**Background**

A young company sells room on its lunar lander to research groups with small instruments. It needs a six-wheeled rover that carries an instrument away from the landing site. The first customers want one to drive on test ground on Earth and one to fly, so two rovers are built a year.

**Goals**

- Carry a 5 kg payload that looks at the ground; rover 35 kg without it.
- Drive at 0.2 m/s, climb 20° slopes and turn on the spot.
- Cross stones 150 mm high with all six wheels bearing, on Earth and on the Moon without resetting.
- Clear 200 mm under the hull, standing level.
- Drive six hours on level ground without sun.
- Parts and bought units for €250,000 per rover.

**Constraints**

- Stowed size: 1,500 × 950 × 600 mm.
- Earth tests on rough ground: allow twice the laden weight.
- Vacuum, abrasive dust, parts at −40 to +60 °C. One lunar day, not the night. Avionics no hotter than 50 °C at noon.
- Lander: four 20° conical cups, 24 mm across, on a 465 × 220 mm rectangle, with M10 × 1 release bolts; a pull-away umbilical.
- Payload: M4 threads on a 25 mm grid, 25 V supply and data.
- Test crews must be able to stop it with a palm and isolate its battery by hand.
- The maker has a general machine shop and assembly room. Job shops nearby do castings, forgings, laminates, mouldings, sheet work, printing, welding, coating and electronics; motors, gears, bearings and space-grade units come from specialist suppliers.

**Design reasoning**

### What the ground does to six wheels

Laden, the rover may weigh 40 kg, or 392 N on Earth. If the body rests on three points, each pair of linked wheels carries about a third. The hard case is twice the weight with one wheel taking its pair's whole share: 2 × 392 / 3 = 262 N. Arms, pivots, linkage and hubs must bear that.

### Earth and Moon without resetting

| Choice | Alternative | Why it loses |
|---|---|---|
| Six swing arms, linked, no springs | Sprung arms | A spring that sags 60 mm on Earth sags 10 mm on the Moon: the ride height shifts 50 mm |
| Linkage inside the hull and side pods | Rocker and bogie outside | The rocker would reach some 830 mm from the front axle to the bogie's middle, out among the stones; the longest arm here is 287 mm |
| Skid steering | Four steered wheels | Four more drives and pivots on a mass budget that is already tight |
| Formed plastic skins | Carbon laminate | Moulds and hand lay-up for two sets a year work against the €250,000 |

On each side a balance beam couples the middle and rear arms. A differential bar across the hull couples the front arms. These are the three points.

### How far the arms can go

The 300 mm wheels stand at 0, 655 and 1,010 mm along the rover. The front arms swing ±18.5° and the middle arms ±30°; the beam then moves the rear arm from +10° to −13.5°. With the body level, that lets one wheel stand above its partner by:

- middle above rear: 146 mm;
- one front wheel above the other: 2 × 287 × cos 33.4° × sin 18.5° = 152 mm, where ±16° would give 132 mm;
- rear above middle: 106 mm.

At the first limit the middle and rear tyres pass 6 mm apart, so more travel needs a longer wheelbase. A stone caught there is freed by backing off, but the tyres stand 55 mm apart when level, so a hand can get in and be crushed. Rear axles far enough back to keep 100 mm open (ISO 13854) would take more grip than turning on the spot has left, so a crush warning is painted on each side skin above the gap, and crews must stop the rover and wedge these tyres apart before they reach in. The wedges aren't in the model yet, and the buyer must still say whether a warning will do in place of the gap.

### Linkage and pivots

A raised front wheel loads its arm with 262 N × 0.278 m = 73 N m. The 72 mm crank turns this into about 1.0 kN in the push rod. The rod is 8 mm titanium, 254 mm between ball centres, and buckles at about 3.2 kN.

The arms only rock, so balls would dent their tracks; each pivot has two PTFE-lined bushes. On the middle and rear pivots their centres are 20 mm apart, and the wheel's plane is 147 mm outside the outer one. The wheel alone puts 262 × (147 + 20) / 20 = 2.2 kN on that bush, or 9.5 MPa on 20 × 11.5 mm. The links' pull eases this bush, but can load the inner one of the middle pivots more; that is to be tested. The shafts are steel, as titanium runs badly in bushes. Hardened 10 mm pins stop the beams and the bar.

The beam gives the rear wheel about 1.6 times the middle wheel's load. That keeps the pod compact but works the rear drives hardest, so the beams' new layout must even it out.

### One drive, six times

At 0.2 m/s a wheel turns at 12.7 rpm. A 32 mm, 30 W motor with a 4:1 stage and a 100:1 strain-wave set runs at about 5,100 rpm. It is rated for 7 N m at the wheel, 20 N m peak.

My weight estimate is 44.7 kg laden, or 439 N, so I check the drive at that:

- 20° slope, rolling drag 0.15: 439 × (0.34 + 0.14) × 0.15 / 6 = 5.3 N m on average; the rear wheels need more.
- Rear wheel pulling itself up a vertical face: 91 N × 0.15 m = 13.6 N m.
- Turning on the spot, friction 0.5: about 5.3 N m, but this uses nearly all the grip.

The wheel runs on two 50 × 65 × 7 bearings round a fixed sleeve, so wheel loads stay off the gear. Their centres are 25 mm apart and the wheel's plane is 23.5 mm outside the outer one, which carries 262 × 48.5 / 25 = 508 N. A labyrinth, a felt ring and a sprung lip seal keep dust out. Spring brakes hold the rover when power drops: 0.1 N m × 400 = 40 N m at each wheel, against 3.7 N m on a 20° slope.

### Pieces and processes at two rovers a year

Nothing here repays a hard tool. The shapes suit cutters, folds, printing and one-piece forming tools.

| Pieces | Material | Process | What it asks |
|---|---|---|---|
| Top shell, side skins | PC | Vacuum formed | Walls that lean off the tool |
| Nose, tail, ramp, pillars, shrouds, cowls, posts, cable liners | PA12 | Powder printed | Screw bosses built in |
| Lamp lenses | Resin | Printed | Bonded in place |
| Tub, flanks, hatch, radiator, covers | 5052-H32 | Laser; tub and flanks folded | Constant thickness |
| Side frames, arms, spiders, saddles, cranks, links, beams, differential bar and bracket | 7075-T6 | Milled | Pockets with cutter radii |
| Hub discs, motor plates, hub caps | 7075-T6 | Turned | Round outlines |
| Deck, bulkheads | 6061-T6 | Milled | Flat plate |
| Rims | 6061-T6 | Oval tube, bent and welded | Two halves |
| Rim sleeves, heat tubes | 6061-T6 | Cut tube; turned | Plain bores |
| Pivot shafts, clamp rings | 42CrMo4 | Turned; shaft journals ground | Fits in line |
| Motor sleeves, hub barrels, spacers, pivot caps, push rods, hold-downs | Titanium grade 2 | Turned | Bearing seats ground |
| Battery spacers; heat straps; felt rings | Phenolic; copper; aramid felt | Turned; folded; cut | Simple blanks |
| Motor and power boards | FR4 | Etched, soldered | Flat, on standoffs |

Bought in: motors, gear sets, bearings, bushes, seals, battery, computer, radio, cameras, cells, sockets and blankets.

### Noon heat and stored energy

The radiator's mirrors cover 0.59 × 0.35 m. At 50 °C, with an estimated 30 % view of the sky, they shed 617 W/m² × 0.8 × 0.207 m² × 0.3 = 31 W. Sun through the deck's skylight puts about 7 W back. Computer, radio and cameras make 21 W, so the margin is thin.

The battery holds 25.2 V × 16 Ah = 403 Wh. Level driving takes about 49 W: 21 W for the electronics, 4 W to hold six brakes open, and 439 N × 0.15 × 0.2 m/s = 13 W at the wheels, which is 24 W from the battery at an estimated 55 %. Four fifths of the charge then lasts 0.8 × 403 / 49 = 6.6 hours. For this the motor boards halve the brakes' voltage once they are released; at the full 0.1 A each they would take 15 W and leave 5.4 hours. Their supplier has yet to confirm the hold. The lamps (2.6 W) and the battery's heater (10 W) are not in this sum; always on, they leave 5.2 hours. Their use, the payload's and the motor boards' own must be worked out, and a larger battery fitted if needed. The drag is a guess, so a drive in the dark must still show the six hours.

### Cables, assembly and service

One 4.5 mm cable per wheel runs through the hollow pivot and twists as the arm swings. The motors are fixed to the arms, so no slip rings are needed. The stop button stands in an 80 mm opening in the deck; it drops both motor buses. The button stands 15 mm above the deck's rim, at 545 of the 600 mm allowed: level with the rim it would be only 4 mm above the cells, which could stop a flat palm before it is pressed home. Pulling the arming plug at the tail cuts the battery off from its loads. The solar panel would stay wired to it, so two more contacts in the plug, rated 60 V for the panel's 32 V, break that lead too.

Bulkheads, tail and nose go into the tub, then flanks and finished pods, then boards and battery. The top follows with the radiator and its boxes, which are plugged through the belly hatch. Deck, hatch, legs and wheels come last. A leg comes off by its cover, one plug and its pivot cap.

### Against the brief

The model below doesn't have the beams' new layout, the cleats or the wedges yet. These, the weight, the price and the load, heat and energy checks hold up its release.

| Target | Verdict |
|---|---|
| 35 kg empty | Missed: estimate 39.7 kg, to be weighed. Laden, it cuts the factor of two to 1.8, so arms, pivots, linkage and hubs must be worked out again at 2 × 439 / 3 = 293 N. Will the buyer take 4.7 kg more? |
| 5 kg payload, M4 grid, 25 V and data | Grid, supply and data met: 24 M4 posts at 25 mm, 25.2 V up to 1.5 A, a lead to the computer; 5 kg to be tested, as the belly's floor gives too |
| 0.2 m/s | Met: 76°/s at the wheel |
| 20° slope | To be tested: 5.3 N m on average against 7 N m rated, but the rear wheels need 5.3 × 91 / 73 = 6.6 N m before the slope shifts load onto them, which must be worked out. Grip falls short: the climb needs 0.48 / 0.94 = 0.51 against the assumed friction of 0.5, so the smooth rims need cleats |
| Turn on the spot | To be tested; grip is the limit |
| 150 mm stones, all wheels bearing | Missed: 152 mm between the front wheels, but 146 mm for the middle and 106 mm for the rear ones; the beams need a new layout with longer middle arms, as today's hang straight down before the rear wheels stand 150 mm higher |
| 200 mm clearance | Met: 255 mm under the pods, before a payload is hung |
| Six hours | To be tested: estimate 6.6 on four fifths of the charge, but 5.4 if the brakes don't hold at half voltage, or 5.2 with lamps and heater always on |
| Stowed size | Met: 1,310 × 842 × 545 mm of 1,500 × 950 × 600 mm |
| Twice the laden weight | To be tested; only the push rods, pivot bushes and hub bearings are worked above, at 40 kg and without side loads, which must be added first |
| 50 °C at noon | Not shown: 31 W out against 28 W in, without battery and converter losses or heat from hull and deck; to be worked out, then tested |
| −40 to +60 °C, vacuum, dust | To be tested, the PC skins first; wear over one lunar day is still to be worked out |
| Lander cups, bolts, umbilical | Met: 24 mm cones, 20° from their axis, on 465 × 220 mm, with M10 × 1 threads; pull-away socket at the tail |
| Palm stop, isolation | Isolation met, from the loads and the solar panel; palm stop to be tested |
| €250,000 | Not costed, so all parts and units must be priced before release; formed skins, one drive design and unpowered arms serve it |

design.py (build123d, millimetres) builds the pieces and their assembly, and ends with product, the parts list, where each made piece names the folder of its shop programs. Its other words: bodies: what moves as one, the first standing still; joins: how the copies of a body hold; joints: a tree, each at 0 in the pose drawn; stops: copies that meet at the end of a range; loops: pins that close a linkage; couples: gears, screws, belts and cables; rolls: how it runs on the floor; cables: drawn only; order: each copy with the way it comes from, and how far; show: about six seconds of the product at work; along: threaded on before the wire is fixed; carries: the load of its use; yearly: how many are made in a year; spec: the ratings, loads, sizes and flows of such a product; drives: what moves each axis; tools: tool points with their payload. Part 1 of 4:

FILE: design.py
"""A six-wheeled lunar rover on six swing arms.

x runs back from the front axle, the left side is -y. The middle and rear arm of each side hang on a balance beam,
the two front arms on a differential bar, so the body rests on three points and needs no springs.
"""
from bisect import bisect
from functools import cache
from math import acos, asin, atan2, cos, degrees, dist, hypot, radians, sin, tan

from build123d import *


# ---------------------------------------------------------------- axes
WHEEL_D, TRACK = 300, 750
AXLE_Z = WHEEL_D / 2
AXLE_X = {"front": 0, "middle": 655, "rear": 1010}
PIVOT = {"front": (240, 308), "middle": (500, 276), "rear": (770, 308)}
FRONT_SWING, MIDDLE_SWING = 18.5, 30  # degrees each way
LEFT, RIGHT = -1, 1
SIDES = (LEFT, RIGHT)
LEGS = [(s, leg) for s in SIDES for leg in PIVOT]
ARM_LENGTH = {leg: dist(PIVOT[leg], (AXLE_X[leg], AXLE_Z)) for leg in PIVOT}
ARM_ANGLE = {leg: degrees(atan2(AXLE_Z - z, AXLE_X[leg] - x)) for leg, (x, z) in PIVOT.items()}

# distances from the centre plane
TUB_Y, SHEET = 164.5, 1.5
FRAME_Y = TUB_Y + SHEET
ARM_Y, DRUM_FACE = 243, 30
HUB_Y = ARM_Y + DRUM_FACE
PITCH = {3: 0.5, 4: 0.7, 5: 0.8, 6: 1, 8: 1.25}
CLEAR = {3: 3.4, 4: 4.5, 5: 5.5}
PILOT = {2.9: 2.3, 3.5: 2.8}  # holes for thread-forming screws
SEAM = 0.3  # between skins
RING_PRESS, SEAT_PRESS, SEAL_PRESS, PIN_PRESS = 0.02, 0.01, 0.07, 0.02  # bearing housings are N7, their shafts k5; seal cases come oversize; pin holes are reamed under
PANEL_NUT, NYLON_WASHER = 3, (4.3, 9, 0.8)

# ---------------------------------------------------------------- wheel (z outward from its middle plane)
RIM_DEPTH, RIM_WIDTH, RIM_WALL = 30, 70, 1.2  # flat oval tube
RIM_R = (WHEEL_D - RIM_DEPTH) / 2
RIM_ROUND, RIM_FLAT = RIM_DEPTH / 2, (RIM_WIDTH - RIM_DEPTH) / 2
SPOKES, SPOKE_ANGLE, CLAW_ANGLE = 5, 86, 90
SPOKE_WIDTH, SPIDER_BACK, SPOKE_TOP = 23, 26, 36
CLAW_TIP, CLAW_SEAM = 149.5, 128
BLADE = [(-21, 152, 0), (-19, 100, 10), (-68, 33, 0), (-57, 26, 0), (-22, 72, 120), (23, 103, 18), (24, 152, 0)]
BLADE_ROOF = [  # points on its leading edge, its ridge and its trailing edge
    ((-26, 156, 45.6), (10, 156, 46), (28, 156, 40)), ((-26, 132, 45.6), (10, 132, 46), (28, 131, 40)), ((-28, 110, 45), (5, 110, 46), (27, 101, 38)),
    ((-33, 92, 43.5), (-15, 86, 45), (2, 79, 37)), ((-53, 62, 42), (-41, 57, 43), (-30, 51, 37.5)), ((-76, 31, 39.5), (-68, 26, 40.5), (-59, 19, 37.5))]
CLAW_NOSE = [(135, 48.5, 0), (147, 42, 12), (CLAW_TIP + 1, 27, 0)]  # radius, height, rounding
SEAM_WIDTH, SEAM_FLOOR = 1.6, 45
CLAW_GROOVES, GROOVE_WIDTH = [(-11, 106), (-3.5, 112)], 1.5  # each runs from here out over the claw's nose
SPOKE_SEAM, SPOKE_SEAM_D = ((-10, 96, 47.4), (2, 87, 40.7)), 2  # across the blade, where the spoke comes in
BLADE_BACK, CLAW_ROOT = 34, 115  # the blades are relieved from behind
BLADE_POCKET, BLADE_POCKET_FLOOR = [(-24, 81, 4.2), (-1, 104, 8.5)], 41
SPOKE_CHANNEL = (36, 96, 15, BLADE_BACK)  # from, to, width, floor
HUB_CAP_D, HUB_CAP_SEAT, HUB_BOSS_TOP, HUB_CAP_FLOOR = 36, 30, 41, 35
WHEEL_PILOT, PILOT_DEPTH, DOWEL_D, DOWEL_PCD = 30, 4, 5, 48
SADDLE_WIDTH, SADDLE_TOP, CLAW_THREAD = 29, 39, 7.1
RIM_SLEEVE, SPOT_D, SPOT_Z = (5, 7), 7.2, RIM_WIDTH / 2 + 0.5  # a sleeve through the hollow rim takes each claw screw's pull
SEAT_EASE, RIM_NIP = 0.5, 0.2  # claw and saddle bear on the rim's crown, and squeeze it before they reach the sleeve

# ---------------------------------------------------------------- hub drive (z outward from the drum's face)
WHEEL_Z = TRACK / 2 - HUB_Y
MOUNT_Z = WHEEL_Z + SPIDER_BACK
HUB_BEARING, HUB_BEARING_Z = (50, 65, 7), (50, 75)  # 61810
BARREL_BORE, SLEEVE_SEAT = HUB_BEARING[1] - RING_PRESS, HUB_BEARING[0] + SEAT_PRESS
SLEEVE_SPIGOT, SLEEVE_PILOT, SLEEVE_PCD, SLEEVE_END, FLANGE_T = 52, 38, 60, 82, 7
SPLINE_D, SPLINE_PCD, SPLINE_Z, SPLINE_T = 50, 44, 94.5, 6  # size 14 strain-wave set
FLEX_BOSS, FLEX_BORE, FLEX_PCD, FLEX_Z, FLEX_ROOM = 23, 11, 17, 115.2, 40  # the disc stands clear of the flexspline's diaphragm
CLAMP_D, CLAMP_T, CLAMP_PILOT, CLAMP_SEAT = 24.5, 2, 9, 2.5  # the clamp ring of a size 14 set
MOTOR_D, MOTOR_LENGTH, MOTOR_PCD, MOTOR_WEB = 32, 94, 26, 3
DISC_D, DISC_Z, DISC_T, DISC_PCD, BARREL_Z = 124, 118, 2, 73, 43
DRUM_R, SHROUD_PCD, SHROUD_WALL = 69, 100, 1.3
FELT_T, FELT_SQUEEZE = 8, 1.2  # the felt follows the shroud as it shrinks and grows
FELT_Z = DISC_Z - FELT_T + FELT_SQUEEZE
GEAR_RATIO, GEAR_PLAY = 100, 0.005  # the five spigots that centre the gear are matched to this play
MOTOR_SHAFT, SEAL_TRACK, HEAT_FLANGE = 18.7, 52.56, 2
# turned outlines: diameter, z, chamfer
SLEEVE = [(48, -3, 0.3), (SLEEVE_SPIGOT - 0.02, -3, 0.5), (SLEEVE_SPIGOT - 0.02, 0, 0), (70, 0, 0.3), (70, FLANGE_T, 0.3), (52, FLANGE_T, 0),
          (52, HUB_BEARING_Z[0], 0.3), (SLEEVE_SEAT, HUB_BEARING_Z[0], 0), (SLEEVE_SEAT, SLEEVE_END, 0.5), (SLEEVE_PILOT, SLEEVE_END, 0.4), (SLEEVE_PILOT, 70, 0), (46, 67, 0), (46, 47, 0), (48, 45, 0)]
BARREL = [(BARREL_BORE, BARREL_Z, 0.5), (69, BARREL_Z, 0.3), (69, DISC_Z - FLANGE_T, 0), (80, DISC_Z - FLANGE_T, 0.3), (80, DISC_Z, 0.3), (BARREL_BORE, DISC_Z, 0.5),
          (BARREL_BORE, HUB_BEARING_Z[1], 0), (62, HUB_BEARING_Z[1], 0), (62, HUB_BEARING_Z[0] + 7, 0), (BARREL_BORE, HUB_BEARING_Z[0] + 7, 0)]
MOTOR_PLATE = [(MOTOR_D + 0.04, 79, 0.4), (SLEEVE_PILOT - GEAR_PLAY, 79, 0.4), (SLEEVE_PILOT - GEAR_PLAY, SLEEVE_END, 0), (54, SLEEVE_END, 0.3), (54, 96.5, 0.3), (SPLINE_D + GEAR_PLAY, 96.5, 0.4),
               (SPLINE_D + GEAR_PLAY, SPLINE_Z, 0), (37, SPLINE_Z, 0), (37, SLEEVE_END + MOTOR_WEB, 0), (16, SLEEVE_END + MOTOR_WEB, 0), (16, SLEEVE_END, 0), (MOTOR_D + 0.04, SLEEVE_END, 0)]
HUB_DISC = [(FLEX_ROOM, 116, 0.4), (BARREL_BORE - GEAR_PLAY, 116, 0.4), (BARREL_BORE - GEAR_PLAY, DISC_Z, 0), (DISC_D, DISC_Z, 0.3), (DISC_D, DISC_Z + DISC_T, 0.5), (58, DISC_Z + DISC_T, 0),
            (58, MOUNT_Z, 0.5), (WHEEL_PILOT - 0.03, MOUNT_Z, 0), (WHEEL_PILOT - 0.03, MOUNT_Z + 3.5, 0.6), (8, MOUNT_Z + 3.5, 0), (8, DISC_Z + CLAMP_SEAT, 0),
            (CLAMP_PILOT, DISC_Z + CLAMP_SEAT, 0), (CLAMP_PILOT, DISC_Z, 0.3), (FLEX_ROOM, DISC_Z, 0)]
CLAMP_RING = [(5, FLEX_Z - CLAMP_T, 0), (CLAMP_D, FLEX_Z - CLAMP_T, 0.2), (CLAMP_D, FLEX_Z, 1), (FLEX_BORE - GEAR_PLAY, FLEX_Z, 0), (FLEX_BORE - GEAR_PLAY, DISC_Z - 0.3, 0.3),
              (CLAMP_PILOT - GEAR_PLAY, DISC_Z - 0.3, 0), (CLAMP_PILOT - GEAR_PLAY, DISC_Z + CLAMP_SEAT - 0.5, 0.3), (5, DISC_Z + CLAMP_SEAT - 0.5, 0)]
HUB_CAP = [(26, 36, 0.3), (HUB_CAP_SEAT + 0.06, 36, 0.5), (HUB_CAP_SEAT + 0.06, HUB_BOSS_TOP, 0), (33, HUB_BOSS_TOP, 0), (33, HUB_BOSS_TOP + 1, 0),  # a groove to prise it off
           (HUB_CAP_D, HUB_BOSS_TOP + 1, 0), (HUB_CAP_D, 45.5, 1.5), (0, 45.5, 0), (0, 43.6, 0), (26, 43.6, 0)]
SHROUD = [(DRUM_R - 0.3, 0, 0), (DRUM_R + 1.5, 45, 600), (DRUM_R - 0.5, 111, 14), (DISC_D / 2 + 2.2, DISC_Z + DISC_T, 0)]  # radius, z, rounding
HUB_SPACER = [(50.1, 0, 0.2), (53, 0, 0.2), (53, HUB_BEARING_Z[1] - HUB_BEARING_Z[0] - HUB_BEARING[2], 0.2), (50.1, HUB_BEARING_Z[1] - HUB_BEARING_Z[0] - HUB_BEARING[2], 0.2)]
HEAT_TUBE = [(MOTOR_D + 0.1, -HEAT_FLANGE, 0.3), (68, -HEAT_FLANGE, 0.3), (68, 0, 0.3), (35, 0, 0), (35, 60, 0.3), (MOTOR_D + 0.1, 60, 0.5)]

# ---------------------------------------------------------------- arms (pivot at the origin, axle on +x, z outward)
LONG, SHORT = ARM_LENGTH["rear"], ARM_LENGTH["middle"]
HEAD_R, ARM_WALL, ARM_POCKET, ARM_CORNER, COVER_T = 18, 2.5, 26, 4.2, 1
ARM_CIRCLES = {  # the outline is a belt round these; a negative radius is hollow
    LONG: [(0, 0, HEAD_R), (165, -600, -601), (LONG - 115, -43.5, -45), (LONG, 0, DRUM_R), (LONG - 5, -831.5, 900), (38, -27, 60)],
    SHORT: [(0, 0, HEAD_R), (SHORT - 118, -48, -47), (SHORT, -3, DRUM_R - 3), (SHORT - 43, -184.7, 250),  # low behind the drum, to clear the pod when raised
            (SHORT - 3, -411.5, 480), (40, -21, 60)]}
ARM_ROOF = {  # x; y of lower edge, ridge and upper edge; height of the edges and of the ridge
    LONG: [(-25, -23, -5, 18, 28.5, 33), (30, -18, 7, 36, 28.8, 37), (146, -12, 29, 62, 30.2, 44), (LONG - 20, -22, 51, 72, 31.5, 46)],
    SHORT: [(-25, -23, -5, 20, 28.5, 33), (25, -17, 9, 39, 29, 38), (95, -15, 28, 61, 30.4, 44), (SHORT - 20, -22, 51, 72, 31.5, 46)]}
ARM_TROUGHS = {  # floor and circles of the steps that lighten the ridge
    LONG: {31: [(62, 14, 11), (LONG - 92, 35, 17)], 36.5: [(100, 20, 5), (LONG - 92, 36, 10)]},
    SHORT: {31: [(45, 14, 11), (SHORT - 86, 30, 15)], 36.5: [(62, 19, 5), (SHORT - 86, 31, 8.5)]}}
ARM_SCREW_STEPS = {LONG: (0.075, 0.23, 0.38, 0.5, 0.63, 0.78, 0.9), SHORT: (0.1, 0.33, 0.48, 0.64, 0.86)}  # round the cover
CAP_D, CAP_FLOOR, HEX, HEX_PLAY, HEX_FROM = 22, 29, 17, 0.06, 18
CABLE_D, CABLE_SLOT, CABLE_BEND = 4.5, 6.4, 3.3  # bends have a radius of CABLE_BEND diameters
ARM_CABLE = {LONG: [(180, 28), (90, 20)], SHORT: [(110, 26), (60, 16)]}

# ---------------------------------------------------------------- side frames and pivots (x, height; z outward from FRAME_Y)
FRAME_FLOOR, FRAME_FACE, BOSS_TOP, FRAME_WALL, FRAME_CORNER, FRAME_RIB = 38, 41, 73, 2.5, 6.2, 4
LUG_R, BOSS_D, SEAL_D, SEAL_SEAT = 20.5, 40, 36, 66.5
PIVOT_BUSH, BUSH_FLANGE, BUSH_PRESS = (20, 23, 11.5), (30, 1.5), 0.04  # ISO 3547-1, flanged
SHAFT_D, PIVOT_BORE = PIVOT_BUSH[:2]
JOURNAL, END_PLAY = SHAFT_D - 0.05, 0.1
FRAME = [(240, 294, 0), (335, 311, 250), (474, 264, 8), (505, 270, 0), (514, 298, 0), (552, 316, 60), (622, 313, 400), (765, 287.5, 0),
         (778, 305, 0), (767, 339, 0), (803, 371, 100), (962, 466, 3), (520, 459, 5), (494, 415, 90), (244, 336, 3)]
FRAME_BRACES = [(266, 341), (351, 305.5), (395, 382), (425, 285.5), (525, 390), (460, 403)]  # a zigzag of ribs keeps the horn from twisting
FRAME_WINDOW = [(802, 384, 6.2), (908, 446, 6.2), (802, 446, 6.2)]
COVER_FROM = 260
COVER_SCREWS = [(265.5, 320), (351, 305.5), (336, 359.5), (425, 285.5), (566, 320), (655, 311.5), (727.5, 298.5)]
BULKHEAD_X, BOLT_Z = (325, 525, 790), (390, 440)
FRAME_BOLTS = [(x, z) for x in BULKHEAD_X[1:] for z in BOLT_Z]
CABLE_PORT, PORT = (640, 381), (30, 16)  # a wheel's plug passes it
COVER_WINDOW = (545, 772, 370, 451)  # the tub's wall closes it
POD_CABLE = {"middle": [(497, 322), (590, 370)], "rear": [(742, 332), (690, 360)]}
CRANK_R = {"front": 72, "middle": 34, "rear": 58}
CRANK_ANGLE = {"front": ARM_ANGLE["front"] + 240, "middle": ARM_ANGLE["middle"] + 180, "rear": ARM_ANGLE["rear"] + 180}
CRANK_T, CRANK_HUB, EYE_R, NOSE_D, NOSE_T = 10, 13.5, 8.5, 26, 0.9
CRANK_Z = {"front": -44, "middle": 25.5, "rear": 25.5}
BEAM_AT, BEAM_ARMS, BEAM_HUB, HUB_LENGTH = (690, 412), (115, 62), 10, 15.8
LINK_T, LINK_WIDTH, LINK_BUSH, HUB_BUSH = 7.8, 10, (8, 10, 6), (10, 12, 15)  # ISO 3547-1 bushes
STOP_D, STOP_LENGTH, STOP_R = 10, 30, 80
PIVOT_PIN, PIN_SEAT, PIVOT_WASHER = (10, 30), 14, (6.4, 18, 1.6)
BEAM_SEAT = CRANK_Z["middle"] + CRANK_T + 0.1
PAD_TOP = BEAM_SEAT + PIN_SEAT
BEAM_MAGNET = 35
BAR_X, BAR_ARM, BAR_STOP, BAR_MAGNET = 490, 117.5, 50, 24
SHAFT_BORE, SHAFT_COLLAR, SHAFT_THREAD, SHAFT_RELIEF, NUT_T = 11, 26, 15, 13.6, 5
CAP_THREAD, CAP_REACH, SHAFT_TAPPED = 12, 14, 15
ARM_Z = ARM_Y - FRAME_Y
PIVOT_CAP = [(0, -CAP_REACH, 0), (CAP_THREAD, -CAP_REACH, 0.7), (CAP_THREAD, -2, 0), (10.5, -2, 0), (10.5, 0, 0), (CAP_D, 0, 0), (CAP_D, 4.5, 1.2), (15, 4.5, 0), (13, 6.5, 0), (0, 6.5, 0)]
CAP_SOCKET, CAP_SOCKET_DEPTH, CAP_PILOT = 8.1, 4.5, (8.2, 5.3)  # for an 8 mm key, ISO 2936
SPACER_LENGTH = -BUSH_FLANGE[1] - END_PLAY - CRANK_Z["front"] - CRANK_T - NOSE_T
SPACER = [(SHAFT_D + 0.1, 0, 0.3), (NOSE_D, 0, 0.2), (NOSE_D, SPACER_LENGTH, 0.2), (SHAFT_D + 0.1, SPACER_LENGTH, 0.3)]
ROD_END, ROD_D, ROD_THREAD = 30, 8, 13  # M6 rod end: centre to end of shank

# ---------------------------------------------------------------- skins
SHELL_WALL, SHELL_TOP, SHELL_EDGE, SKIN_WALL, SKIN_EDGE = 2.5, 487, 5, 2, 2.8
HOOD = [  # x, crown height, then y and z of the hump's edge, the shoulder line and the outer edge
    (-72, 405, 28, 404.5, 43, 404, 56, 403), (-33, 423, 60, 422, 82, 420, 118, 414), (31, 451, 104, 449, 126, 443, 176, 423.5),
    (95, 475, 138, 473, 153, 466, 209, 432.5), (181, 501, 165, 499, 177, 481, 228, 442.5), (247, 519, 175, 517.5, 186, 487, 237, 448.5),
    (307, 531, 178, 530, 187, 490, 244, 453), (386, 532, 178, 531, 187, 490, 251, 457.5), (522, 532, 178, 531, 187, 490, 258, 462),
    (719, 532, 178, 531, 187, 490, 260, 466), (935, 532, 178, 531, 187, 490, 260, 469.5), (1044, 532, 178, 531, 187, 490, 260, 471)]
NOSE_TIP, TAIL_TIP = -64, 1029
TAIL_PLAN = [(900, 260), (945, 254), (985, 212), (1024, 180)]
RAMP_SEAM, RAMP_GAP = ((181, 501), (223, SHELL_TOP)), 1  # the ramp stands on three feet, clear of the formed shell's waves
RAMP_SCREWS = [(206, y) for y in (-125, 0, 125)]
SHELL_OPENING = (305, 810, 126)  # under the radiator
SHELL_HOLES = (7.5, 5, 7.5)  # the middle bulkhead's screws locate the shell; it grows past the others
SHELL_TIES = [(545, s * 140) for s in SIDES]  # they keep the radiator in place while the top is off
HOOD_POST = (40, 361)  # x, and the height of its foot in the chin
SKIN = [  # x, height, rounding, and how far the wall to the next corner leans in
    (260, 297, 3, 9), (335, 312.5, 260, 14), (474, 266.5, 6, 4), (480, 294, 22, 6), (540, 320, 70, 18), (625, 322, 400, 21), (747, 295, 3, 3), (743, 327, 9, 3),
    (767, 333, 3, 3), (758, 344, 4, 4), (800, 374, 100, 4), (952, 465.5, 3.5, 4), (524, 458, 4, 5), (497, 412, 90, 5), (252, 334, 3, 3), (265, 316, 12, 3)]
SKIN_LEAN_AT, SKIN_FACE = 83, ((300, 107), (465, 93))  # the face: two heights, and how far out it stands there
SKIN_CREASE = ((240, 312, 11), (630, 387))  # where it starts and how proud, and where it fades
POSTS = {"upper": [(560, 444), (765, 444)], "middle": [(690, 334)], "lower": [(440, 313)]}
ACCESS_D = 8  # plugged holes by which a driver reaches the posts' screws
BELLY_Z, BELLY_Y, CHINE_Z, CREASE_Z = 344, 140, 365, 404
TUB_X, BEND_K = (100, 795), 0.38
TUB_TOP = [(100, 455.6), (140, 472), (160, 481.6), (182, 493.3), (188, 493.3), (223, 481.8)]  # the walls' edges squeeze the dust strips by a third
DUST_STRIP = (8, 4)
FLANK_T, FLARE = 1, 59.5  # the flank's upper facet leans out by FLARE degrees
FLANK_EDGE = [(345.5, 262), (CHINE_Z, 322), (CREASE_Z, 442), (424, 490), (456, 513)]  # height and x of its rear edge
CHEVRONS = {357: [(236, 21, 3.2), (260, 24, 4)], 386: [(262, 26, 7), (294, 30, 9.5), (328, 34, 11)], 394: [(367, 24, 4)],  # height: tip, length, half height
            413: [(362, 20, 4), (387, 22, 5), (413, 25, 5.5), (439.5, 10, 3.2)], 433: [(408, 19, 3.6), (431, 20, 4.2), (455, 22, 5), (479, 12, 3.5)]}
CHEVRON = [(0, 0), (0.4, 0.3), (0.62, 0.9), (1, 1), (0.86, 0.42), (0.62, 0)]
FLANK_STUDS = [(x, 385) for x in (135, 225)]
CHIN = [  # x, then y and z of belly edge, chine, crease and upper edge
    (-66, 26, 366, 42, 372, 46, 397, 52, 402), (-21, 68, 362, 98, 369, 108, 398, 129, 413), (49, 118, 352, 150, 366, 152, 403, 185, 424),
    (TUB_X[0] - SEAM, BELLY_Y, BELLY_Z, TUB_Y + FLANK_T, CHINE_Z, TUB_Y + FLANK_T, CREASE_Z, 209, 430)]
CHIN_FRONT, PRINT_WALL, NOSE_SLANT = ((-21, 362), (-62, 405)), 2.5, 45
HEADLAMP = [(-38, 411.5), (31, 406), (97, 429), (97, 440), (-38, 440)]
CHEEK = [(-52, 404.5), (0, 394), (26, 404), (-20, 408)]
LAMP_AT, LAMP_TOE, LAMP_DIP, LAMP_D, LAMP_LENGTH = (44, 158, 418), 15, 12, 8, 16  # the headlamps look ahead out of their slits
CAMERA_AT, CAMERA_DIP = (-24, 42, 391.5), 20
NOSE_SCREW_X, NOSE_SCREW_Y, NOSE_SCREW_Z = 110, 90, 436
TAIL_LOWER = [(795 + SEAM, BELLY_Y, BELLY_Z, TUB_Y, CHINE_Z), (862, 136, 352, 163, 376), (924, 132, 384, 160, 389)]  # x, belly edge, chine
TAIL_UPPER = [(905, 112, 419, 160, 466), (960, 122, 442, 172, 472), (1019, 148, 467, 168, 472)]
TAIL_PANEL, TAIL_PANEL_Z = 906, 408  # sunk face for arming plug, umbilical socket and camera
SHELF_X, SHELF_HALF, SHELF_T, SHELF_RIB = 866, 22, 3, 30  # across the tail, between the pillars
SHELF_SLOT, SHELF_SCREW_Y, SOLAR_SOCKET_Y, COAX_SOCKET_Y = (15, 120), 140, 44, 108  # the deck's leads plug in through a slot in the shell
TOWER, STOP_HEIGHT, STOP_RISE, STOP_OPENING = (23, 38), 13, 15, 80  # the stop button rises above the deck's rim, so that a flat palm presses it home
TAIL_LAMP_T = 5
DECK_X, DECK_Y, DECK_Z, DECK_T = (296, 993), 178, 522, 8
DECK_FLARE, DECK_RAIL = (430, 236), 8  # where it is at full width, and that width from the centre plane
SKYLIGHT = (310, 494)  # the radiator sees the sky through it
DECK_WELL, WELL_FLOOR, DECK_TAPER = (SKYLIGHT[1] + DECK_RAIL, 958, DECK_FLARE[1] - DECK_RAIL), 3, (935, 4.5)
RAMP_LEDGE, ANTENNA_Y, ANTENNA, DECK_SLIP = 312, 146, 40, 1.5
PILLAR_LAND = 1.2  # its front tip is blunt
PILLAR = [(815, DECK_Z, 0), (815, DECK_Z - PILLAR_LAND, 0), (832, 517, 20), (852, 498, 6), (835, SHELL_TOP, 0), (1005, SHELL_TOP, 0), (1005, 488, 0), (952, 495, 200), (880, 518, 0), (884, DECK_Z, 0)]
PILLAR_T, PILLAR_FEET = 12, (872, 915)
PILLAR_FACETS = [((838, SHELL_TOP), (881, DECK_Z), 0.1), ((853, 500), (950, 492.5), 0.12)]  # above each line the fin thins by this slope
DECK_SCREWS = [(303, y) for y in (-130, 0, 130)] + [(x, s * (DECK_Y - PILLAR_T / 2)) for s in SIDES for x in (850, 868)]
RADIATOR = (240, 832, 176)
RADIATOR_SCREW_Y, MIRROR_T = (-141, 141), 0.2

# ---------------------------------------------------------------- inside the hull
FLOOR_Z = BELLY_Z + SHEET
BULKHEAD_T, RAIL, SIDE_RAIL, TOP_RAIL = 10, 14, 16, 8
FOOT_Y = 110
CROSS_HOLES = [(s * y, z) for s in SIDES for y, z in ((30, FLOOR_Z + 7), (155, 415))]
STRAP_X, STRAP_Y, STRAP_WIDTH, STRAP_REACH, STRAP_LIP = 575, 55, 24, 14, 13
BRACKET = (457, BULKHEAD_X[1] - BULKHEAD_T / 2, 60, PIN_SEAT)  # from, to, half width, thickness
BRACKET_SCREWS = [(x, s * y) for x, y in ((466, 34), (510, 44)) for s in SIDES]
CRANK_SLOT, COWL_SCREWS = (208, 266, 88, 136), [(PIVOT["front"][0] + s * 35, y) for s in SIDES for y in (97, 127)]
COWL_HOLE = 30  # the locknut and its socket spanner go in here
HATCH, HATCH_LAP, HATCH_T, PAYLOAD_GRID = (348, 452, 85), 14, 3, 25
PAYLOAD_POST, PAYLOAD_SOCKET = (7.1, 12, 6), (296, 0)  # diameter, length, depth of its M4 thread
HATCH_SCREWS = [(x, s * (HATCH[2] + 7)) for x in (HATCH[0] + 8, HATCH[1] - 8) for s in SIDES]
BATTERY, BATTERY_X, BATTERY_FOOT = (120, 180, 84), 605, (15, 7)
BATTERY_SPACER = [(CLEAR[4], 0, 0), (12, 0, 0.3), (12, 8, 0.3), (CLEAR[4], 8, 0)]
BATTERY_Z = FLOOR_Z + BATTERY_SPACER[-1][1]
BATTERY_TOP = BATTERY_Z + BATTERY[2]
JACKET_T, BLANKET_T = 3, 1.5
BATTERY_SCREWS = [(BATTERY_X + dx, s * (BATTERY[1] / 2 + 8)) for dx in (-45, 45) for s in SIDES]
BOARD_T, STANDOFF, BOARD_EDGE = 2.4, 8, 5
MOTOR_BOARD, MOTOR_BOARD_AT = (170, 72), (655, 434)
POWER_BOARD, POWER_BOARD_X = (96, 170), 726
WHEEL_PLUGS = [(x, -28) for x in (-54, 0, 54)]
DRIVERS, GAP_PAD = [(x, -8) for x, _ in WHEEL_PLUGS], (28, 22)
MOTOR_PLUGS = {"power": (-66, 28), "can": (-30, 28), "beam": (30, 28), "differential": (54, 28)}
POWER_PLUGS = {"battery": (-29.6, 60), "arming": (-29.6, 4), "left bus": (-37, -52), "right bus": (-19, -52), "heater": (0, 72), "computer": (36, 10), "radio": (36, -12), "stop": (36, -32),
               "umbilical": (36, -50), "payload": (36, 52), "left headlamp": (20, -70), "right headlamp": (20, 70), "left tail lamp": (36, -66), "right tail lamp": (36, 66)}
CLIP_BORE, CLIP_WALL, CLIP_Z, SENSOR_CLIP_Y = 7.4, 1.2, 407.3, 40
PH_HEIGHT, XH_HEIGHT, XT30_HEIGHT, XT60_HEIGHT, MICROFIT_HEIGHT = 6, 7, 10.7, 16, 9.9
COMPUTER, COMPUTER_AT = (120, 120, 36), (400, 35)  # both hang under the skylight and over the hatch
RADIO, RADIO_AT = (90, 60, 22), (400, -65)
SOCKET_ROW = (18, 5)  # from each end of a box, and how far it stands down
HOLD_DOWN_WEB, HOLD_DOWN_HEIGHT, RELEASE_BOLT = 3, 18, (10, 1, 8.5)  # the lander's M10 x 1 release bolt, and the depth of its thread
HOLD_DOWN = [(CLEAR[5], -HOLD_DOWN_WEB, 0), (9, -HOLD_DOWN_WEB, 0), (9, RELEASE_BOLT[2] - HOLD_DOWN_HEIGHT, 0), (RELEASE_BOLT[0], RELEASE_BOLT[2] - HOLD_DOWN_HEIGHT, 0), (RELEASE_BOLT[0], -HOLD_DOWN_HEIGHT, 0),
             (24 - 2 * 13 * tan(radians(20)), -HOLD_DOWN_HEIGHT, 0.3), (24, 13 - HOLD_DOWN_HEIGHT, 0), (24, 0, 0.3), (CLEAR[5], 0, 0)]


# ================================================================ geometry
def polar(centre, r, angle):
    return centre[0] + r * cos(radians(angle)), centre[1] + r * sin(radians(angle))


def bearing_of(a, b):
    return degrees(atan2(b[1] - a[1], b[0] - a[0]))


def ring(pcd, count, start=0, centre=(0, 0)):
    return [polar(centre, pcd / 2, start + 360 * k / count) for k in range(count)]


def corners(size, edge):
    return [(i * (size[0] / 2 - edge), j * (size[1] / 2 - edge)) for i in (-1, 1) for j in (-1, 1)]


def between(rows, x):
    """A table read on straight lines."""
    k = min(max(bisect([r[0] for r in rows], x), 1), len(rows) - 1)
    a, b = rows[k - 1], rows[k]
    return a[1] + (b[1] - a[1]) * (x - a[0]) / (b[0] - a[0])


def faired(rows, x):
    """A table's row at x, on smooth curves that never overshoot."""
    steps = [b[0] - a[0] for a, b in zip(rows, rows[1:])]
    rates = [[(v - u) / h for u, v in zip(a, b)] for a, b, h in zip(rows, rows[1:], steps)]
    slopes = [rates[0], *([2 * p * q / (p + q) if p * q > 0 else 0 for p, q in zip(a, b)] for a, b in zip(rates, rates[1:])), rates[-1]]
    k = min(max(bisect([r[0] for r in rows], x), 1), len(steps)) - 1
    t, h = (x - rows[k][0]) / steps[k], steps[k]
    return [(1 + 2 * t) * (1 - t) ** 2 * a + t * (1 - t) ** 2 * h * p + t * t * (3 - 2 * t) * b + t * t * (t - 1) * h * q
            for a, b, p, q in zip(rows[k], rows[k + 1], slopes[k], slopes[k + 1])]


def stations(rows, count):
    return [faired(rows, rows[0][0] + (rows[-1][0] - rows[0][0]) * k / (count - 1)) for k in range(count)]


def neighbours(rows):
    return zip([rows[-1], *rows[:-1]], rows, [*rows[1:], rows[0]])


def outline(rows):
    """A face through corners (x, y) or (x, y, radius)."""
    bends = []
    for a, b, c in neighbours(rows):
        p = Vector(b[:2])
        back, on = (Vector(a[:2]) - p).normalized(), (Vector(c[:2]) - p).normalized()
        r, half = b[2] if len(b) > 2 else 0, acos(max(-1, min(1, back.dot(on)))) / 2
        bends.append((p + back * r / tan(half), p + (back + on).normalized() * (r / sin(half) - r), p + on * r / tan(half)) if r else (p,))
    edges = []
    for _, bend, following in neighbours(bends):
        edges += [Edge.make_three_point_arc(*bend)] if len(bend) > 1 else []
        edges += [Edge.make_line(bend[-1], following[0])] if (bend[-1] - following[0]).length > 1e-5 else []
    face = Face(Wire(edges))
    return face if face.normal_at().Z > 0 else -face


def inset(rows, by):
    """The corners of an anticlockwise outline, moved in by one size, or by one for each side."""
    by, moved = by if isinstance(by, list) else [by] * len(rows), []
    for k, (a, b, c) in enumerate(neighbours(rows)):
        u, v = (Vector(b[:2]) - Vector(a[:2])).normalized(), (Vector(c[:2]) - Vector(b[:2])).normalized()
        turn = u.cross(v).Z
        p = Vector(b[:2]) + ((v * by[k - 1] - u * by[k]) / turn if abs(turn) > 1e-6 else Vector(-u.Y, u.X) * by[k])
        moved.append((p.X, p.Y, *b[2:]))
    return moved


def belt(circles, by=0):
    """The face inside a belt that runs anticlockwise round the circles (x, y, radius), moved in by a size."""
    runs, circles = [], [(x, y, r - by) for x, y, r in circles]
    for _, a, b in neighbours(circles):
        way = bearing_of(a, b) + degrees(asin((a[2] - b[2]) / dist(a[:2], b[:2])))
        runs.append((polar(a, a[2], way - 90), polar(b, b[2], way - 90), polar((0, 0), 1, way)))
    edges = []
    for before, run, _ in neighbours(runs):
        edges += [Edge.make_tangent_arc(before[1], before[2], run[0]), Edge.make_line(run[0], run[1])]
    return Face(Wire(edges))


def grown(face, by):
    """A face with its outline moved out; islands stay."""
    return Face(face.outer_wire().offset_2d(by), face.inner_wires())


def milled(sketch, r):
    """A pocket as an end mill leaves it: every corner has the radius r."""
    return Sketch([grown(grown(face, -r), r) for face in sketch.faces() if face.area > 12 * r * r])


def both_sides(half):
    """A section from its right half, listed upward."""
    return half + [(-p[0], *p[1:]) for p in half[::-1] if p[0]]


def lofted(sections, ruled=False):
    """A solid along x through sections (x, corners in y and z)."""
    return Solid.make_loft([Wire.make_polygon([(x, *p[:2]) for p in points]) for x, points in sections], ruled)


def across(rows, y0=-400, y1=400):
    """A side outline (x, z), drawn out from y0 to y1."""
    return Solid.extrude(Plane.XZ.offset(-y0) * outline(rows), (0, y1 - y0, 0))


def chamfered(profile):
    """A turned outline as (radius, z), with its chamfers."""
    points = []
    for a, b, c in neighbours([(d / 2, z, chamfer) for d, z, chamfer in profile]):
        points += [polar(b, b[2], bearing_of(b, a)), polar(b, b[2], bearing_of(b, c))] if b[2] else [b[:2]]
    return points


# features: each works on the part that is being built
def turn(profile):
    revolve(Plane.XZ * outline(chamfered(profile)), Axis.Z)


def rod(at, way, d, length, mode=Mode.ADD):
    add(Solid.make_cylinder(d / 2, length, Plane(at, z_dir=way)), mode=mode)


def block(x0, x1, y0, y1, z0, z1, mode=Mode.ADD):
    add(Solid.make_box(abs(x1 - x0), abs(y1 - y0), abs(z1 - z0), Plane((min(x0, x1), min(y0, y1), min(z0, z1)))), mode=mode)


def pad(face, z0, z1, mode=Mode.ADD):
    extrude(Pos(0, 0, z0) * face, z1 - z0, dir=(0, 0, 1), mode=mode)


def bosses(points, d, z0, z1, mode=Mode.ADD):
    add([Solid.make_cylinder(d / 2, abs(z1 - z0), Plane((*p, min(z0, z1)))) for p in points], mode=mode)


def holes(points, d, z0, z1):
    bosses(points, d, z0, z1, Mode.SUBTRACT)


def core_depth(size, depth):
    return depth + 2.5 * PITCH[size]


def tap(at, way, size, depth):
    rod(at, way, size, depth, Mode.SUBTRACT)
    rod(at, way, size - PITCH[size], core_depth(size, depth), Mode.SUBTRACT)


def taps(points, size, z, depth):
    """Blind threads from the face at z; a negative depth goes down."""
    way = 1 if depth > 0 else -1
    holes(points, size, z, z + depth)
    holes(points, size - PITCH[size], z, z + way * core_depth(size, abs(depth)))


def lead_in(points, d, z, way, size=0.4):
    add([Solid.make_cone(d / 2 + size, d / 2, size, Plane((*p, z), z_dir=(0, 0, way))) for p in points], mode=Mode.SUBTRACT)


def hexagon(flats, r=0):
    return outline([(*p, r) for p in ring(flats / cos(radians(30)), 6, 30)])


def window(x0, x1, y0, y1, r):
    return outline([(x0, y0, r), (x1, y0, r), (x1, y1, r), (x0, y1, r)])


def slot(centre, length, d):
    """Along x; length is over its round ends."""
    return window(centre[0] - length / 2, centre[0] + length / 2, centre[1] - d / 2, centre[1] + d / 2, d / 2)


def facing(at, way, x_dir=None):
    return Plane(at, x_dir=x_dir, z_dir=way).location


def mirrored(part, plane=Plane.XZ):
    with BuildPart() as other:
        add(part.mirror(plane))
    return other.part


def allowance(angle, t):
    return radians(abs(angle)) * (t + BEND_K * t)


def folded(flat, t, bends):
    """Sheet from its blank. bends: (y, angle), parallel to x, inner radius t; the strip at y = 0 stays flat."""
    solids = []

    def strip(y0, y1):
        return (flat & window(-2000, 2000, min(y0, y1), max(y0, y1), 0)).faces()

    for way in (1, -1):
        place, start = Location(), 0
        for y, angle in sorted((b for b in bends if b[0] * way > 0), key=lambda b: abs(b[0])):
            near, far = y - way * allowance(angle, t) / 2, y + way * allowance(angle, t) / 2
            solids += [place * Solid.extrude(f, (0, 0, t)) for f in strip(start, near)]
            hinge = Vector(0, near, 2 * t if angle > 0 else -t)
            for box in (f.bounding_box() for f in strip(y - 0.01, y + 0.01)):
                cut = Face(Wire.make_polygon([(box.min.X, near, 0), (box.max.X, near, 0), (box.max.X, near, t), (box.min.X, near, t)]))
                solids.append(place * Solid.revolve(cut, abs(angle), Axis(hinge, (way * (1 if angle > 0 else -1), 0, 0))))
            place, start = place * Pos(hinge) * Rot(way * angle, 0, 0) * Pos(-hinge) * Pos(0, near - far, 0), far
        solids += [place * Solid.extrude(f, (0, 0, t)) for f in strip(start, way * 2000)]
    return solids


# ================================================================ linkage
def crank_pin(leg, swing=0):
    return polar(PIVOT[leg], CRANK_R[leg], CRANK_ANGLE[leg] + swing)


def closing_angle(centre, r, start, anchor, link):
    """How far a lever of length r must turn from start for its link to reach the anchor."""
    d = dist(centre, anchor)
    spread = degrees(acos((r * r + d * d - link * link) / (2 * r * d)))
    return min(((bearing_of(centre, anchor) + k * spread - start + 180) % 360 - 180 for k in (1, -1)), key=abs)


BEAM_END = {"middle": polar(BEAM_AT, BEAM_ARMS[0], 180), "rear": polar(BEAM_AT, BEAM_ARMS[1], 0)}
LINK_LENGTH = {leg: dist(crank_pin(leg), end) for leg, end in BEAM_END.items()}
BEAM_SWING = [closing_angle(BEAM_AT, BEAM_ARMS[0], 180, crank_pin("middle", a), LINK_LENGTH["middle"]) for a in (-MIDDLE_SWING, MIDDLE_SWING)]
REAR_SWING = [closing_angle(PIVOT["rear"], CRANK_R["rear"], CRANK_ANGLE["rear"], polar(BEAM_AT, BEAM_ARMS[1], a), LINK_LENGTH["rear"]) for a in BEAM_SWING]
STOP_OFFSET = degrees(asin((EYE_R + STOP_D / 2) / STOP_R))
BEAM_STOPS = [polar(BEAM_AT, STOP_R, 180 + a + k * STOP_OFFSET) for a, k in zip(BEAM_SWING, (-1, 1))]
BEAM_SENSOR = polar(BEAM_AT, BEAM_MAGNET, 180)
LINK_Z = CRANK_Z["middle"] - 8
BAR_Z = FLOOR_Z + BRACKET[3]
BALL_Z = BAR_Z + HUB_LENGTH + 4.6
ROD_LENGTH = BAR_X - crank_pin("front")[0]
BAR_SWING = degrees(asin((crank_pin("front", -FRONT_SWING)[0] - crank_pin("front")[0]) / BAR_ARM))
BAR_STOPS = [(BAR_X - BAR_STOP * tan(radians(BAR_SWING)) - (EYE_R + STOP_D / 2) / cos(radians(BAR_SWING)), s * BAR_STOP) for s in SIDES]
SENSOR_HOLES = 12  # each side of an arc sensor's middle


# ================================================================ skins
@cache
def hood(wall=0):
    """The upper body, from the nose over the hump to the tail, less a wall."""
    sections = []
    for x, crown, y1, z1, y2, z2, y3, z3 in stations(HOOD, 32):
        skirt, rise = polar((y3, z3), 14, bearing_of((y2, z2), (y3, z3))), 1.3 * (faired(HOOD, x + 1)[1] - crown)  # the shoulders rise faster than the crown
        sections.append((x, inset(both_sides([(skirt[0] + 4, 385), skirt, (y2, z2), (y1, z1), (0, crown)]), wall * hypot(1, rise))))
    return lofted(sections)


@cache
def shell_form(wall=0):
    """What lies under the top shell's outer face, less a wall."""
    (x0, z0), (x1, z1) = RAMP_SEAM
    with BuildPart() as form:
        add(hood(wall))
        add(across(inset([(2 * x0 - x1, 2 * z0 - z1), (x1, z1), (1100, z1), (1100, 600), (2 * x0 - x1, 600)], -wall)), mode=Mode.SUBTRACT)
        flats = form.faces().filter_by(GeomType.PLANE).filter_by(lambda f: f.normal_at().Z > 0.5).edges()
        curved = form.faces().filter_by(GeomType.PLANE, reverse=True).edges()
        fillet([edge for edge in flats if edge in curved and edge.center().X < x1], SHELL_EDGE - wall)
    return form.part


@cache
def shell_plan():
    edge = [(x, faired(HOOD, x)[6]) for x in (-58, -45, -25, 0, 31, 62, 95, 135, 181, 247, 307, 386, 522, 719)] + TAIL_PLAN
    with BuildSketch() as plan:
        with BuildLine():
            for s in SIDES:
                Spline([(x, s * y) for x, y in edge])
            for (x, y), tip, curve in ((edge[0], NOSE_TIP, ThreePointArc), (edge[-1], TAIL_TIP, Polyline)):
                curve((x, -y), (tip, 0), (x, y))
        make_face()
    return plan.sketch.face()


SEAM_SLOPE = bearing_of(*RAMP_SEAM)
SEAM_NORMAL = Vector(-sin(radians(SEAM_SLOPE)), 0, cos(radians(SEAM_SLOPE)))
RAMP_FEET = [Vector(x, y, between(RAMP_SEAM, x)) for x, y in RAMP_SCREWS]
PILLAR_SCREWS = [(x, s * (DECK_Y - PILLAR_T / 2)) for s in SIDES for x in PILLAR_FEET]
RADIATOR_SCREWS = [(x, y) for x in BULKHEAD_X for y in RADIATOR_SCREW_Y]
SHELF_SCREWS = [(SHELF_X, s * SHELF_SCREW_Y) for s in SIDES]
SHELL_DRILLED = [(p, 4) for p in PILLAR_SCREWS] + [(p, 5) for p in SHELF_SCREWS] + [(p, 4.5) for p in SHELL_TIES] + [((x, y), d) for x, d in zip(BULKHEAD_X, SHELL_HOLES) for y in RADIATOR_SCREW_Y]


def shelf_slot():
    return window(SHELF_X - SHELF_SLOT[0], SHELF_X + SHELF_SLOT[0], -SHELF_SLOT[1], SHELF_SLOT[1], 6)


def make_top_shell():
    with BuildPart() as shell:
        add(shell_form())
        add(shell_form(SHELL_WALL), mode=Mode.SUBTRACT)
        pad(shell_plan(), 395, 520, Mode.INTERSECT)
        x0, x1, y = SHELL_OPENING
        pad(window(x0, x1, -y, y, 10), 470, 520, Mode.SUBTRACT)
        pad(shelf_slot(), 480, 490, Mode.SUBTRACT)
        for place, d in SHELL_DRILLED:
            holes([place], d, 480, 490)
        for foot in RAMP_FEET:
            rod(foot + SEAM_NORMAL, -SEAM_NORMAL, 4, 6, Mode.SUBTRACT)
    return shell.part


def make_hood_post():
    """Bonded under the hood and screwed to the chin; it is slender enough to follow the shell's growth."""
    (x, foot), top = HOOD_POST, faired(HOOD, HOOD_POST[0])[1]
    with BuildPart() as post:
        revolve(Pos(x, 0) * Plane.XZ.location * outline([(0, foot), (4, foot), (4, top - 22), (11, top - 10), (11, top + 5), (0, top + 5)]), Axis((x, 0, 0), (0, 0, 1)))
        add(under_shell(0.1), mode=Mode.INTERSECT)
        holes([(x, 0)], PILOT[3.5], foot, foot + 12)
    return post.part


def make_ramp():
    (x0, z0), (x1, z1) = RAMP_SEAM
    side = [(x0 + 3, between(RAMP_SEAM, x0 + 3) + RAMP_GAP), (x1, z1 + RAMP_GAP), (RAMP_LEDGE, DECK_Z - 1), (RAMP_LEDGE, DECK_Z), (DECK_X[0] - SEAM, DECK_Z), (DECK_X[0] - SEAM, 540), (x0 + 3, 540)]
    with BuildPart() as ramp:
        add(hood())
        add(across(side), mode=Mode.INTERSECT)
        room = hood(2) & across([(196, 488), (x1 - 5, 487.5), (280, 512), (280, 540), (196, 540)], -168, 168)
        add(room.cut(*[Solid.make_box(120, 9, 60, Plane((180, foot.Y - 4.5, 480))) for foot in RAMP_FEET]), mode=Mode.SUBTRACT)
        bosses(DECK_SCREWS[:3], 8, DECK_Z - 7, DECK_Z)
        holes(DECK_SCREWS[:3], PILOT[2.9], DECK_Z - 8, DECK_Z)
        for foot in RAMP_FEET:
            rod(foot, SEAM_NORMAL, 8.6, 2)
            rod(foot - SEAM_NORMAL, SEAM_NORMAL, PILOT[3.5], 12.5, Mode.SUBTRACT)
    return ramp.part


def make_pillar():
    """One for both sides: a fin with a facet in front and one behind. y = 0 is its middle."""
    with BuildPart() as pillar:
        add(across(PILLAR, -PILLAR_T / 2, PILLAR_T / 2))
        for s in SIDES:
            for a, b, slope in PILLAR_FACETS:
                u, v = polar((0, 0), 1, bearing_of(a, b))
                facet = Plane((a[0], s * PILLAR_T / 2, a[1]), x_dir=(u, 0, v), z_dir=(-v * slope, s, u * slope))
                add(Solid.make_box(400, 200, 20, facet.shift_origin(facet.from_local_coords((-200, -100, 0)))), mode=Mode.SUBTRACT)
        holes([(x, 0) for x, _ in DECK_SCREWS[3:5]], PILOT[2.9], DECK_Z - 8, DECK_Z)
        holes([(x, 0) for x in PILLAR_FEET], PILOT[3.5], SHELL_TOP, SHELL_TOP + 12)
    return pillar.part


DECK_WINDOWS = [(x0, x1, *sorted((s * y0, s * y1))) for s in SIDES for x0, x1 in ((508, 607), (613, 712), (718, 817), (915, 952)) for y0, y1 in ((3, 109), (115, 222))]
DECK_WINDOWS += [(823, 909, *sorted((s * y0, s * y1))) for s in SIDES for y0, y1 in ((48, 120), (184, 222))]
ANTENNAS, COAX_HOLE, DECK_COUNTERBORE = [(SHELF_X, s * ANTENNA_Y) for s in SIDES], 10, (6.5, 5)


def deck_outline():
    half = [(DECK_X[1], DECK_FLARE[1], 30), (*DECK_FLARE, 150), (DECK_X[0], DECK_Y, 2)]
    return half + [(x, -y, r) for x, y, r in half[::-1]]


def skylight():
    inside = outline([(x, y, max(r - DECK_RAIL, 0)) for x, y, r in inset(deck_outline(), DECK_RAIL)])
    return milled(inside & window(*SKYLIGHT, -300, 300, 0), 8).face()


def make_deck():
    """z = 0 is its underside. The pillars' screws sit in slots, as the shell grows more than it does."""
    with BuildPart() as deck:
        pad(outline(deck_outline()), 0, DECK_T)
        add(across([(DECK_TAPER[0], 0), (DECK_X[1], DECK_TAPER[1]), (DECK_X[1], 0)]), mode=Mode.SUBTRACT)
        pad(window(DECK_WELL[0], DECK_WELL[1], -DECK_WELL[2], DECK_WELL[2], 8), WELL_FLOOR, DECK_T, Mode.SUBTRACT)
        pad(Sketch([skylight(), *(window(*sides, 8) for sides in DECK_WINDOWS)]), 0, DECK_T, Mode.SUBTRACT)
        holes([(SHELF_X, 0)], STOP_OPENING, 0, DECK_T)
        holes(DECK_SCREWS[:3], 3.3, 0, DECK_T)
        holes(DECK_SCREWS[:3], DECK_COUNTERBORE[0], DECK_T - DECK_COUNTERBORE[1], DECK_T)
        pad(Sketch([slot(p, 3.3 + 2 * DECK_SLIP, 3.3) for p in DECK_SCREWS[3:]]), 0, DECK_T, Mode.SUBTRACT)
        holes(ANTENNAS, COAX_HOLE, 0, DECK_T)
    return deck.part


@cache
def skin_form(wall=0, below=0):
    """What lies under the left side skin's outer face, less a wall; it reaches below the rim by a size."""
    lean = [row[3] / SKIN_LEAN_AT for row in SKIN]
    rounds = [r - wall * (1 if (Vector(b[:2]) - Vector(a[:2])).cross(Vector(c[:2]) - Vector(b[:2])).Z > 0 else -1) for (a, b, c), r in zip(neighbours(SKIN), (row[2] for row in SKIN))]
    levels = [Pos(0, 0, FRAME_FACE + h) * outline([(x, y, r) for (x, y, *_), r in zip(inset(SKIN, [k * h + wall * hypot(1, k) for k in lean]), rounds)]).outer_wire() for h in (-below, 78)]
    (x0, z0, proud), (x1, z1) = SKIN_CREASE

    def face(z, more=0):
        return z, between(SKIN_FACE, z) + more - wall

    with BuildPart() as side:
        add(lofted([(x, [face(240), face(480), (480, 0), (240, 0)]) for x in (200, 1000)]))
        add(lofted([(x0, [face(z0 - 30, -1), face(z0, proud), face(z0 + 62, -1)]), (x1, [face(z1 - 2, -1), face(z1, -0.2), face(z1 + 4, -1)])]))
    with BuildPart() as form:
        add(Solid.make_loft(levels, True))
        add(side.part, mode=Mode.INTERSECT)
        walls = form.faces().filter_by(lambda f: abs(f.normal_at().Z) < 0.5).edges()
        fillet([edge for edge in form.faces().filter_by(lambda f: f.normal_at().Z > 0.5).edges() if edge in walls], SKIN_EDGE - wall)
    return form.part


@cache
def make_left_skin():
    with BuildPart() as skin:
        add(skin_form(0, -SEAM))
        add(skin_form(SKIN_WALL, 8), mode=Mode.SUBTRACT)
    return skin.part


def make_right_skin():
    return mirrored(make_left_skin())


def skin_post(height):
    """Bonded into the skin, screwed to the frame; z = 0 is its foot."""
    top = [(y, between(SKIN_FACE, height + y) - SKIN_WALL - FRAME_FACE - 0.1) for y in (-10, 10)]
    with BuildPart() as post:
        turn([(0, 0, 0), (10, 0, 0.5), (10, top[0][1] - 10, 0), (14, top[0][1] - 5, 0), (14, top[0][1] + 2, 0), (0, top[0][1] + 2, 0)])
        add(lofted([(x, [*top, (10, 100), (-10, 100)]) for x in (-10, 10)]), mode=Mode.SUBTRACT)
        holes([(0, 0)], PILOT[3.5], 0, 12)
    return post.part

def make_upper_post():
    return skin_post(POSTS["upper"][0][1])


def make_middle_post():
    return skin_post(POSTS["middle"][0][1])


def make_lower_post():
    return skin_post(POSTS["lower"][0][1])


CHINE_ANGLE = bearing_of((BELLY_Y, BELLY_Z), (TUB_Y, CHINE_Z))


def setback(angle, t):
    return 2 * t * tan(radians(abs(angle) / 2))


# The flank's blank: y = 0 at the height of the studs, z = 0 its outer face.
FLANK_ZERO, FLANK_FACE = FLANK_STUDS[0][1], TUB_Y + FLANK_T
FLANK_CHINE = CHINE_Z - 0.8
FLANK_BENDS = [(CREASE_Z - FLANK_ZERO - setback(FLARE, FLANK_T) / 2 + allowance(FLARE, FLANK_T) / 2, -FLARE),
               (FLANK_CHINE - FLANK_ZERO + setback(90 - CHINE_ANGLE, FLANK_T) - allowance(90 - CHINE_ANGLE, FLANK_T) / 2, 90 - CHINE_ANGLE)]


def unrolled(z):
    """Where a height of the flank lies in its blank."""
    if z > CREASE_Z:
        return FLANK_BENDS[0][0] + (z - CREASE_Z) / cos(radians(FLARE))
    return FLANK_BENDS[1][0] + (z - FLANK_CHINE) / sin(radians(CHINE_ANGLE)) if z < FLANK_CHINE else z - FLANK_ZERO


@cache
def flank_blank():
    rear = []
    for z, x in FLANK_EDGE:
        rear += [(x, unrolled(z) + step) for step in ((-4.5, 3.5) if z in (CHINE_Z, CREASE_Z) else (0,))]
    top = [(x, unrolled(faired(HOOD, x)[7] - SHELL_WALL - 2)) for x in (386, 307, 247, 181, 135, TUB_X[0])]
    with BuildSketch() as blank:
        add(outline([(TUB_X[0], rear[0][1]), *rear, *top]))
        for z, row in CHEVRONS.items():
            for x, length, half in row:
                tips = CHEVRON + [(u, -v) for u, v in CHEVRON[-2:0:-1]]
                add(outline([(x + u * length, unrolled(z + v * half), 0.5) for u, v in tips]), mode=Mode.SUBTRACT)
        with Locations([(x, 0) for x, _ in FLANK_STUDS]):
            Circle(1.5, mode=Mode.SUBTRACT)
    return blank.sketch.face()


@cache
def make_right_flank():
    with BuildPart() as flank:
        add(folded(flank_blank(), FLANK_T, FLANK_BENDS))
    return flank.part


def make_left_flank():
    return mirrored(make_right_flank())


@cache
def chin(wall=0):
    """The nose below the top shell, less a wall."""
    sections = [(x, inset(both_sides([(y0, z0), (y1, z1), (y2, z2), (y3, z3), (y3, 500)]), wall)) for x, y0, z0, y1, z1, y2, z2, y3, z3 in stations(CHIN, 9)]
    (x0, z0), (x1, z1) = CHIN_FRONT
    with BuildPart() as body:
        add(lofted(sections))
        add(across(inset([(2 * x1 - x0, 2 * z1 - z0), (-120, 300), (2 * x0 - x1, 2 * z0 - z1)], -wall)), mode=Mode.SUBTRACT)
    return body.part


@cache
def under_shell(gap=SEAM):
    return Pos(0, 0, -gap) * shell_form(SHELL_WALL) + Solid.make_box(1200, 600, 62, Plane((-100, -300, 330)))


@cache
def make_right_dust_strip():
    """Stuck under the top shell, along the tub's wall. The hull vents through the seams of nose and tail."""
    width, thickness = DUST_STRIP
    with BuildPart() as strip:
        block(TUB_X[0], TUB_X[1], TUB_Y - (SHEET + width) / 2, TUB_Y - (SHEET - width) / 2, 440, 510)
        add(under_shell(thickness), mode=Mode.SUBTRACT)
        add(under_shell(0), mode=Mode.INTERSECT)
    return strip.part


def make_left_dust_strip():
    return mirrored(make_right_dust_strip())


def tub_section(by=0, top=470):
    return inset(both_sides([(BELLY_Y, BELLY_Z), (TUB_Y, CHINE_Z), (TUB_Y, top)]), by)


def aimed(toe, dip):
    """Forward, turned toward +y and down by so many degrees."""
    return Vector(-cos(radians(dip)) * cos(radians(toe)), cos(radians(dip)) * sin(radians(toe)), -sin(radians(dip)))


HEADLAMPS = {s: Plane((LAMP_AT[0], s * LAMP_AT[1], LAMP_AT[2]), z_dir=aimed(s * LAMP_TOE, LAMP_DIP)) for s in SIDES}
FRONT_CAMERAS = {s: Plane((CAMERA_AT[0], s * CAMERA_AT[1], CAMERA_AT[2]), x_dir=(0, 1, 0), z_dir=aimed(0, CAMERA_DIP)) for s in SIDES}


def nose_upright():
    front = TUB_X[0] - SEAM
    with BuildPart() as nose:
        add(chin())
        add(chin(PRINT_WALL + 0.5) & across([(-100, 300), (front - 3, 300), (front - 3, 600), (-100, 600)]), mode=Mode.SUBTRACT)
        add(lofted([(x, tub_section(SHEET + 0.4, 447)) for x in (front - 6, front + 17)]))  # spigot into the tub
        add(lofted([(x, tub_section(SHEET + 3, 520)) for x in (front - 8, front + 18)]), mode=Mode.SUBTRACT)
        add(chin(1) & Solid.make_cylinder(7, 20, Plane((HOOD_POST[0], 0, HOOD_POST[1] - 20))))
        for s in SIDES:
            rod((NOSE_SCREW_X, s * NOSE_SCREW_Y, FLOOR_Z), (0, 0, 1), 10, 13)
            rod((NOSE_SCREW_X, s * (TUB_Y - SHEET), NOSE_SCREW_Z), (0, -s, 0), 10, 13)
            add(chin(1) & Solid.make_cylinder(LAMP_D / 2 + 2.5, 2 * LAMP_LENGTH, HEADLAMPS[s]))
            add(chin(1) & Solid.extrude(FRONT_CAMERAS[s] * window(-19, 19, -19, 9, 4), FRONT_CAMERAS[s].z_dir * 30))
        add(under_shell(), mode=Mode.INTERSECT)
        for s in SIDES:
            add(across(inset(HEADLAMP, -0.2), s * 80, s * 300) - chin(1.7), mode=Mode.SUBTRACT)
            add(across(CHEEK, s * 70, s * 300) - chin(0.8), mode=Mode.SUBTRACT)
            rod((NOSE_SCREW_X, s * NOSE_SCREW_Y, FLOOR_Z), (0, 0, 1), PILOT[3.5], 14, Mode.SUBTRACT)
            rod((NOSE_SCREW_X, s * (TUB_Y - SHEET), NOSE_SCREW_Z), (0, -s, 0), PILOT[3.5], 14, Mode.SUBTRACT)
            lamp, camera = HEADLAMPS[s], FRONT_CAMERAS[s]
            rod(lamp.origin, lamp.z_dir, LAMP_D + 0.1, 60, Mode.SUBTRACT)
            rod(lamp.origin, -lamp.z_dir, LAMP_D + 2.6, 22, Mode.SUBTRACT)
            rod(camera.origin, camera.z_dir, 14.4, 20, Mode.SUBTRACT)
            add(Solid.make_cone(7.2, 19.2, 12, camera.offset(16)), mode=Mode.SUBTRACT)  # clears the lens's view
            for dy in (-14, 14):
                rod(camera.origin + (0, dy, 0), camera.z_dir, PILOT[2.9], 9, Mode.SUBTRACT)
        holes([(HOOD_POST[0], 0)], 4, BELLY_Z, HOOD_POST[1])
        holes([(HOOD_POST[0], 0)], 7.5, BELLY_Z, HOOD_POST[1] - 3.5)
    return nose.part


def make_nose():
    """It lies aslant, as it fits the printer's chamber."""
    with BuildPart() as nose:
        add(nose_upright().rotate(Axis.X, NOSE_SLANT, transform=True))
    return nose.part


@cache
def make_right_headlamp_lens():
    with BuildPart() as lens:
        add(chin() & across(HEADLAMP, 80.3, 300))
        add(chin(1.5), mode=Mode.SUBTRACT)
        add(under_shell(), mode=Mode.INTERSECT)
        rod(HEADLAMPS[RIGHT].origin, HEADLAMPS[RIGHT].z_dir, LAMP_D + 1.2, 60, Mode.SUBTRACT)
    return lens.part


def make_left_headlamp_lens():
    return mirrored(make_right_headlamp_lens())
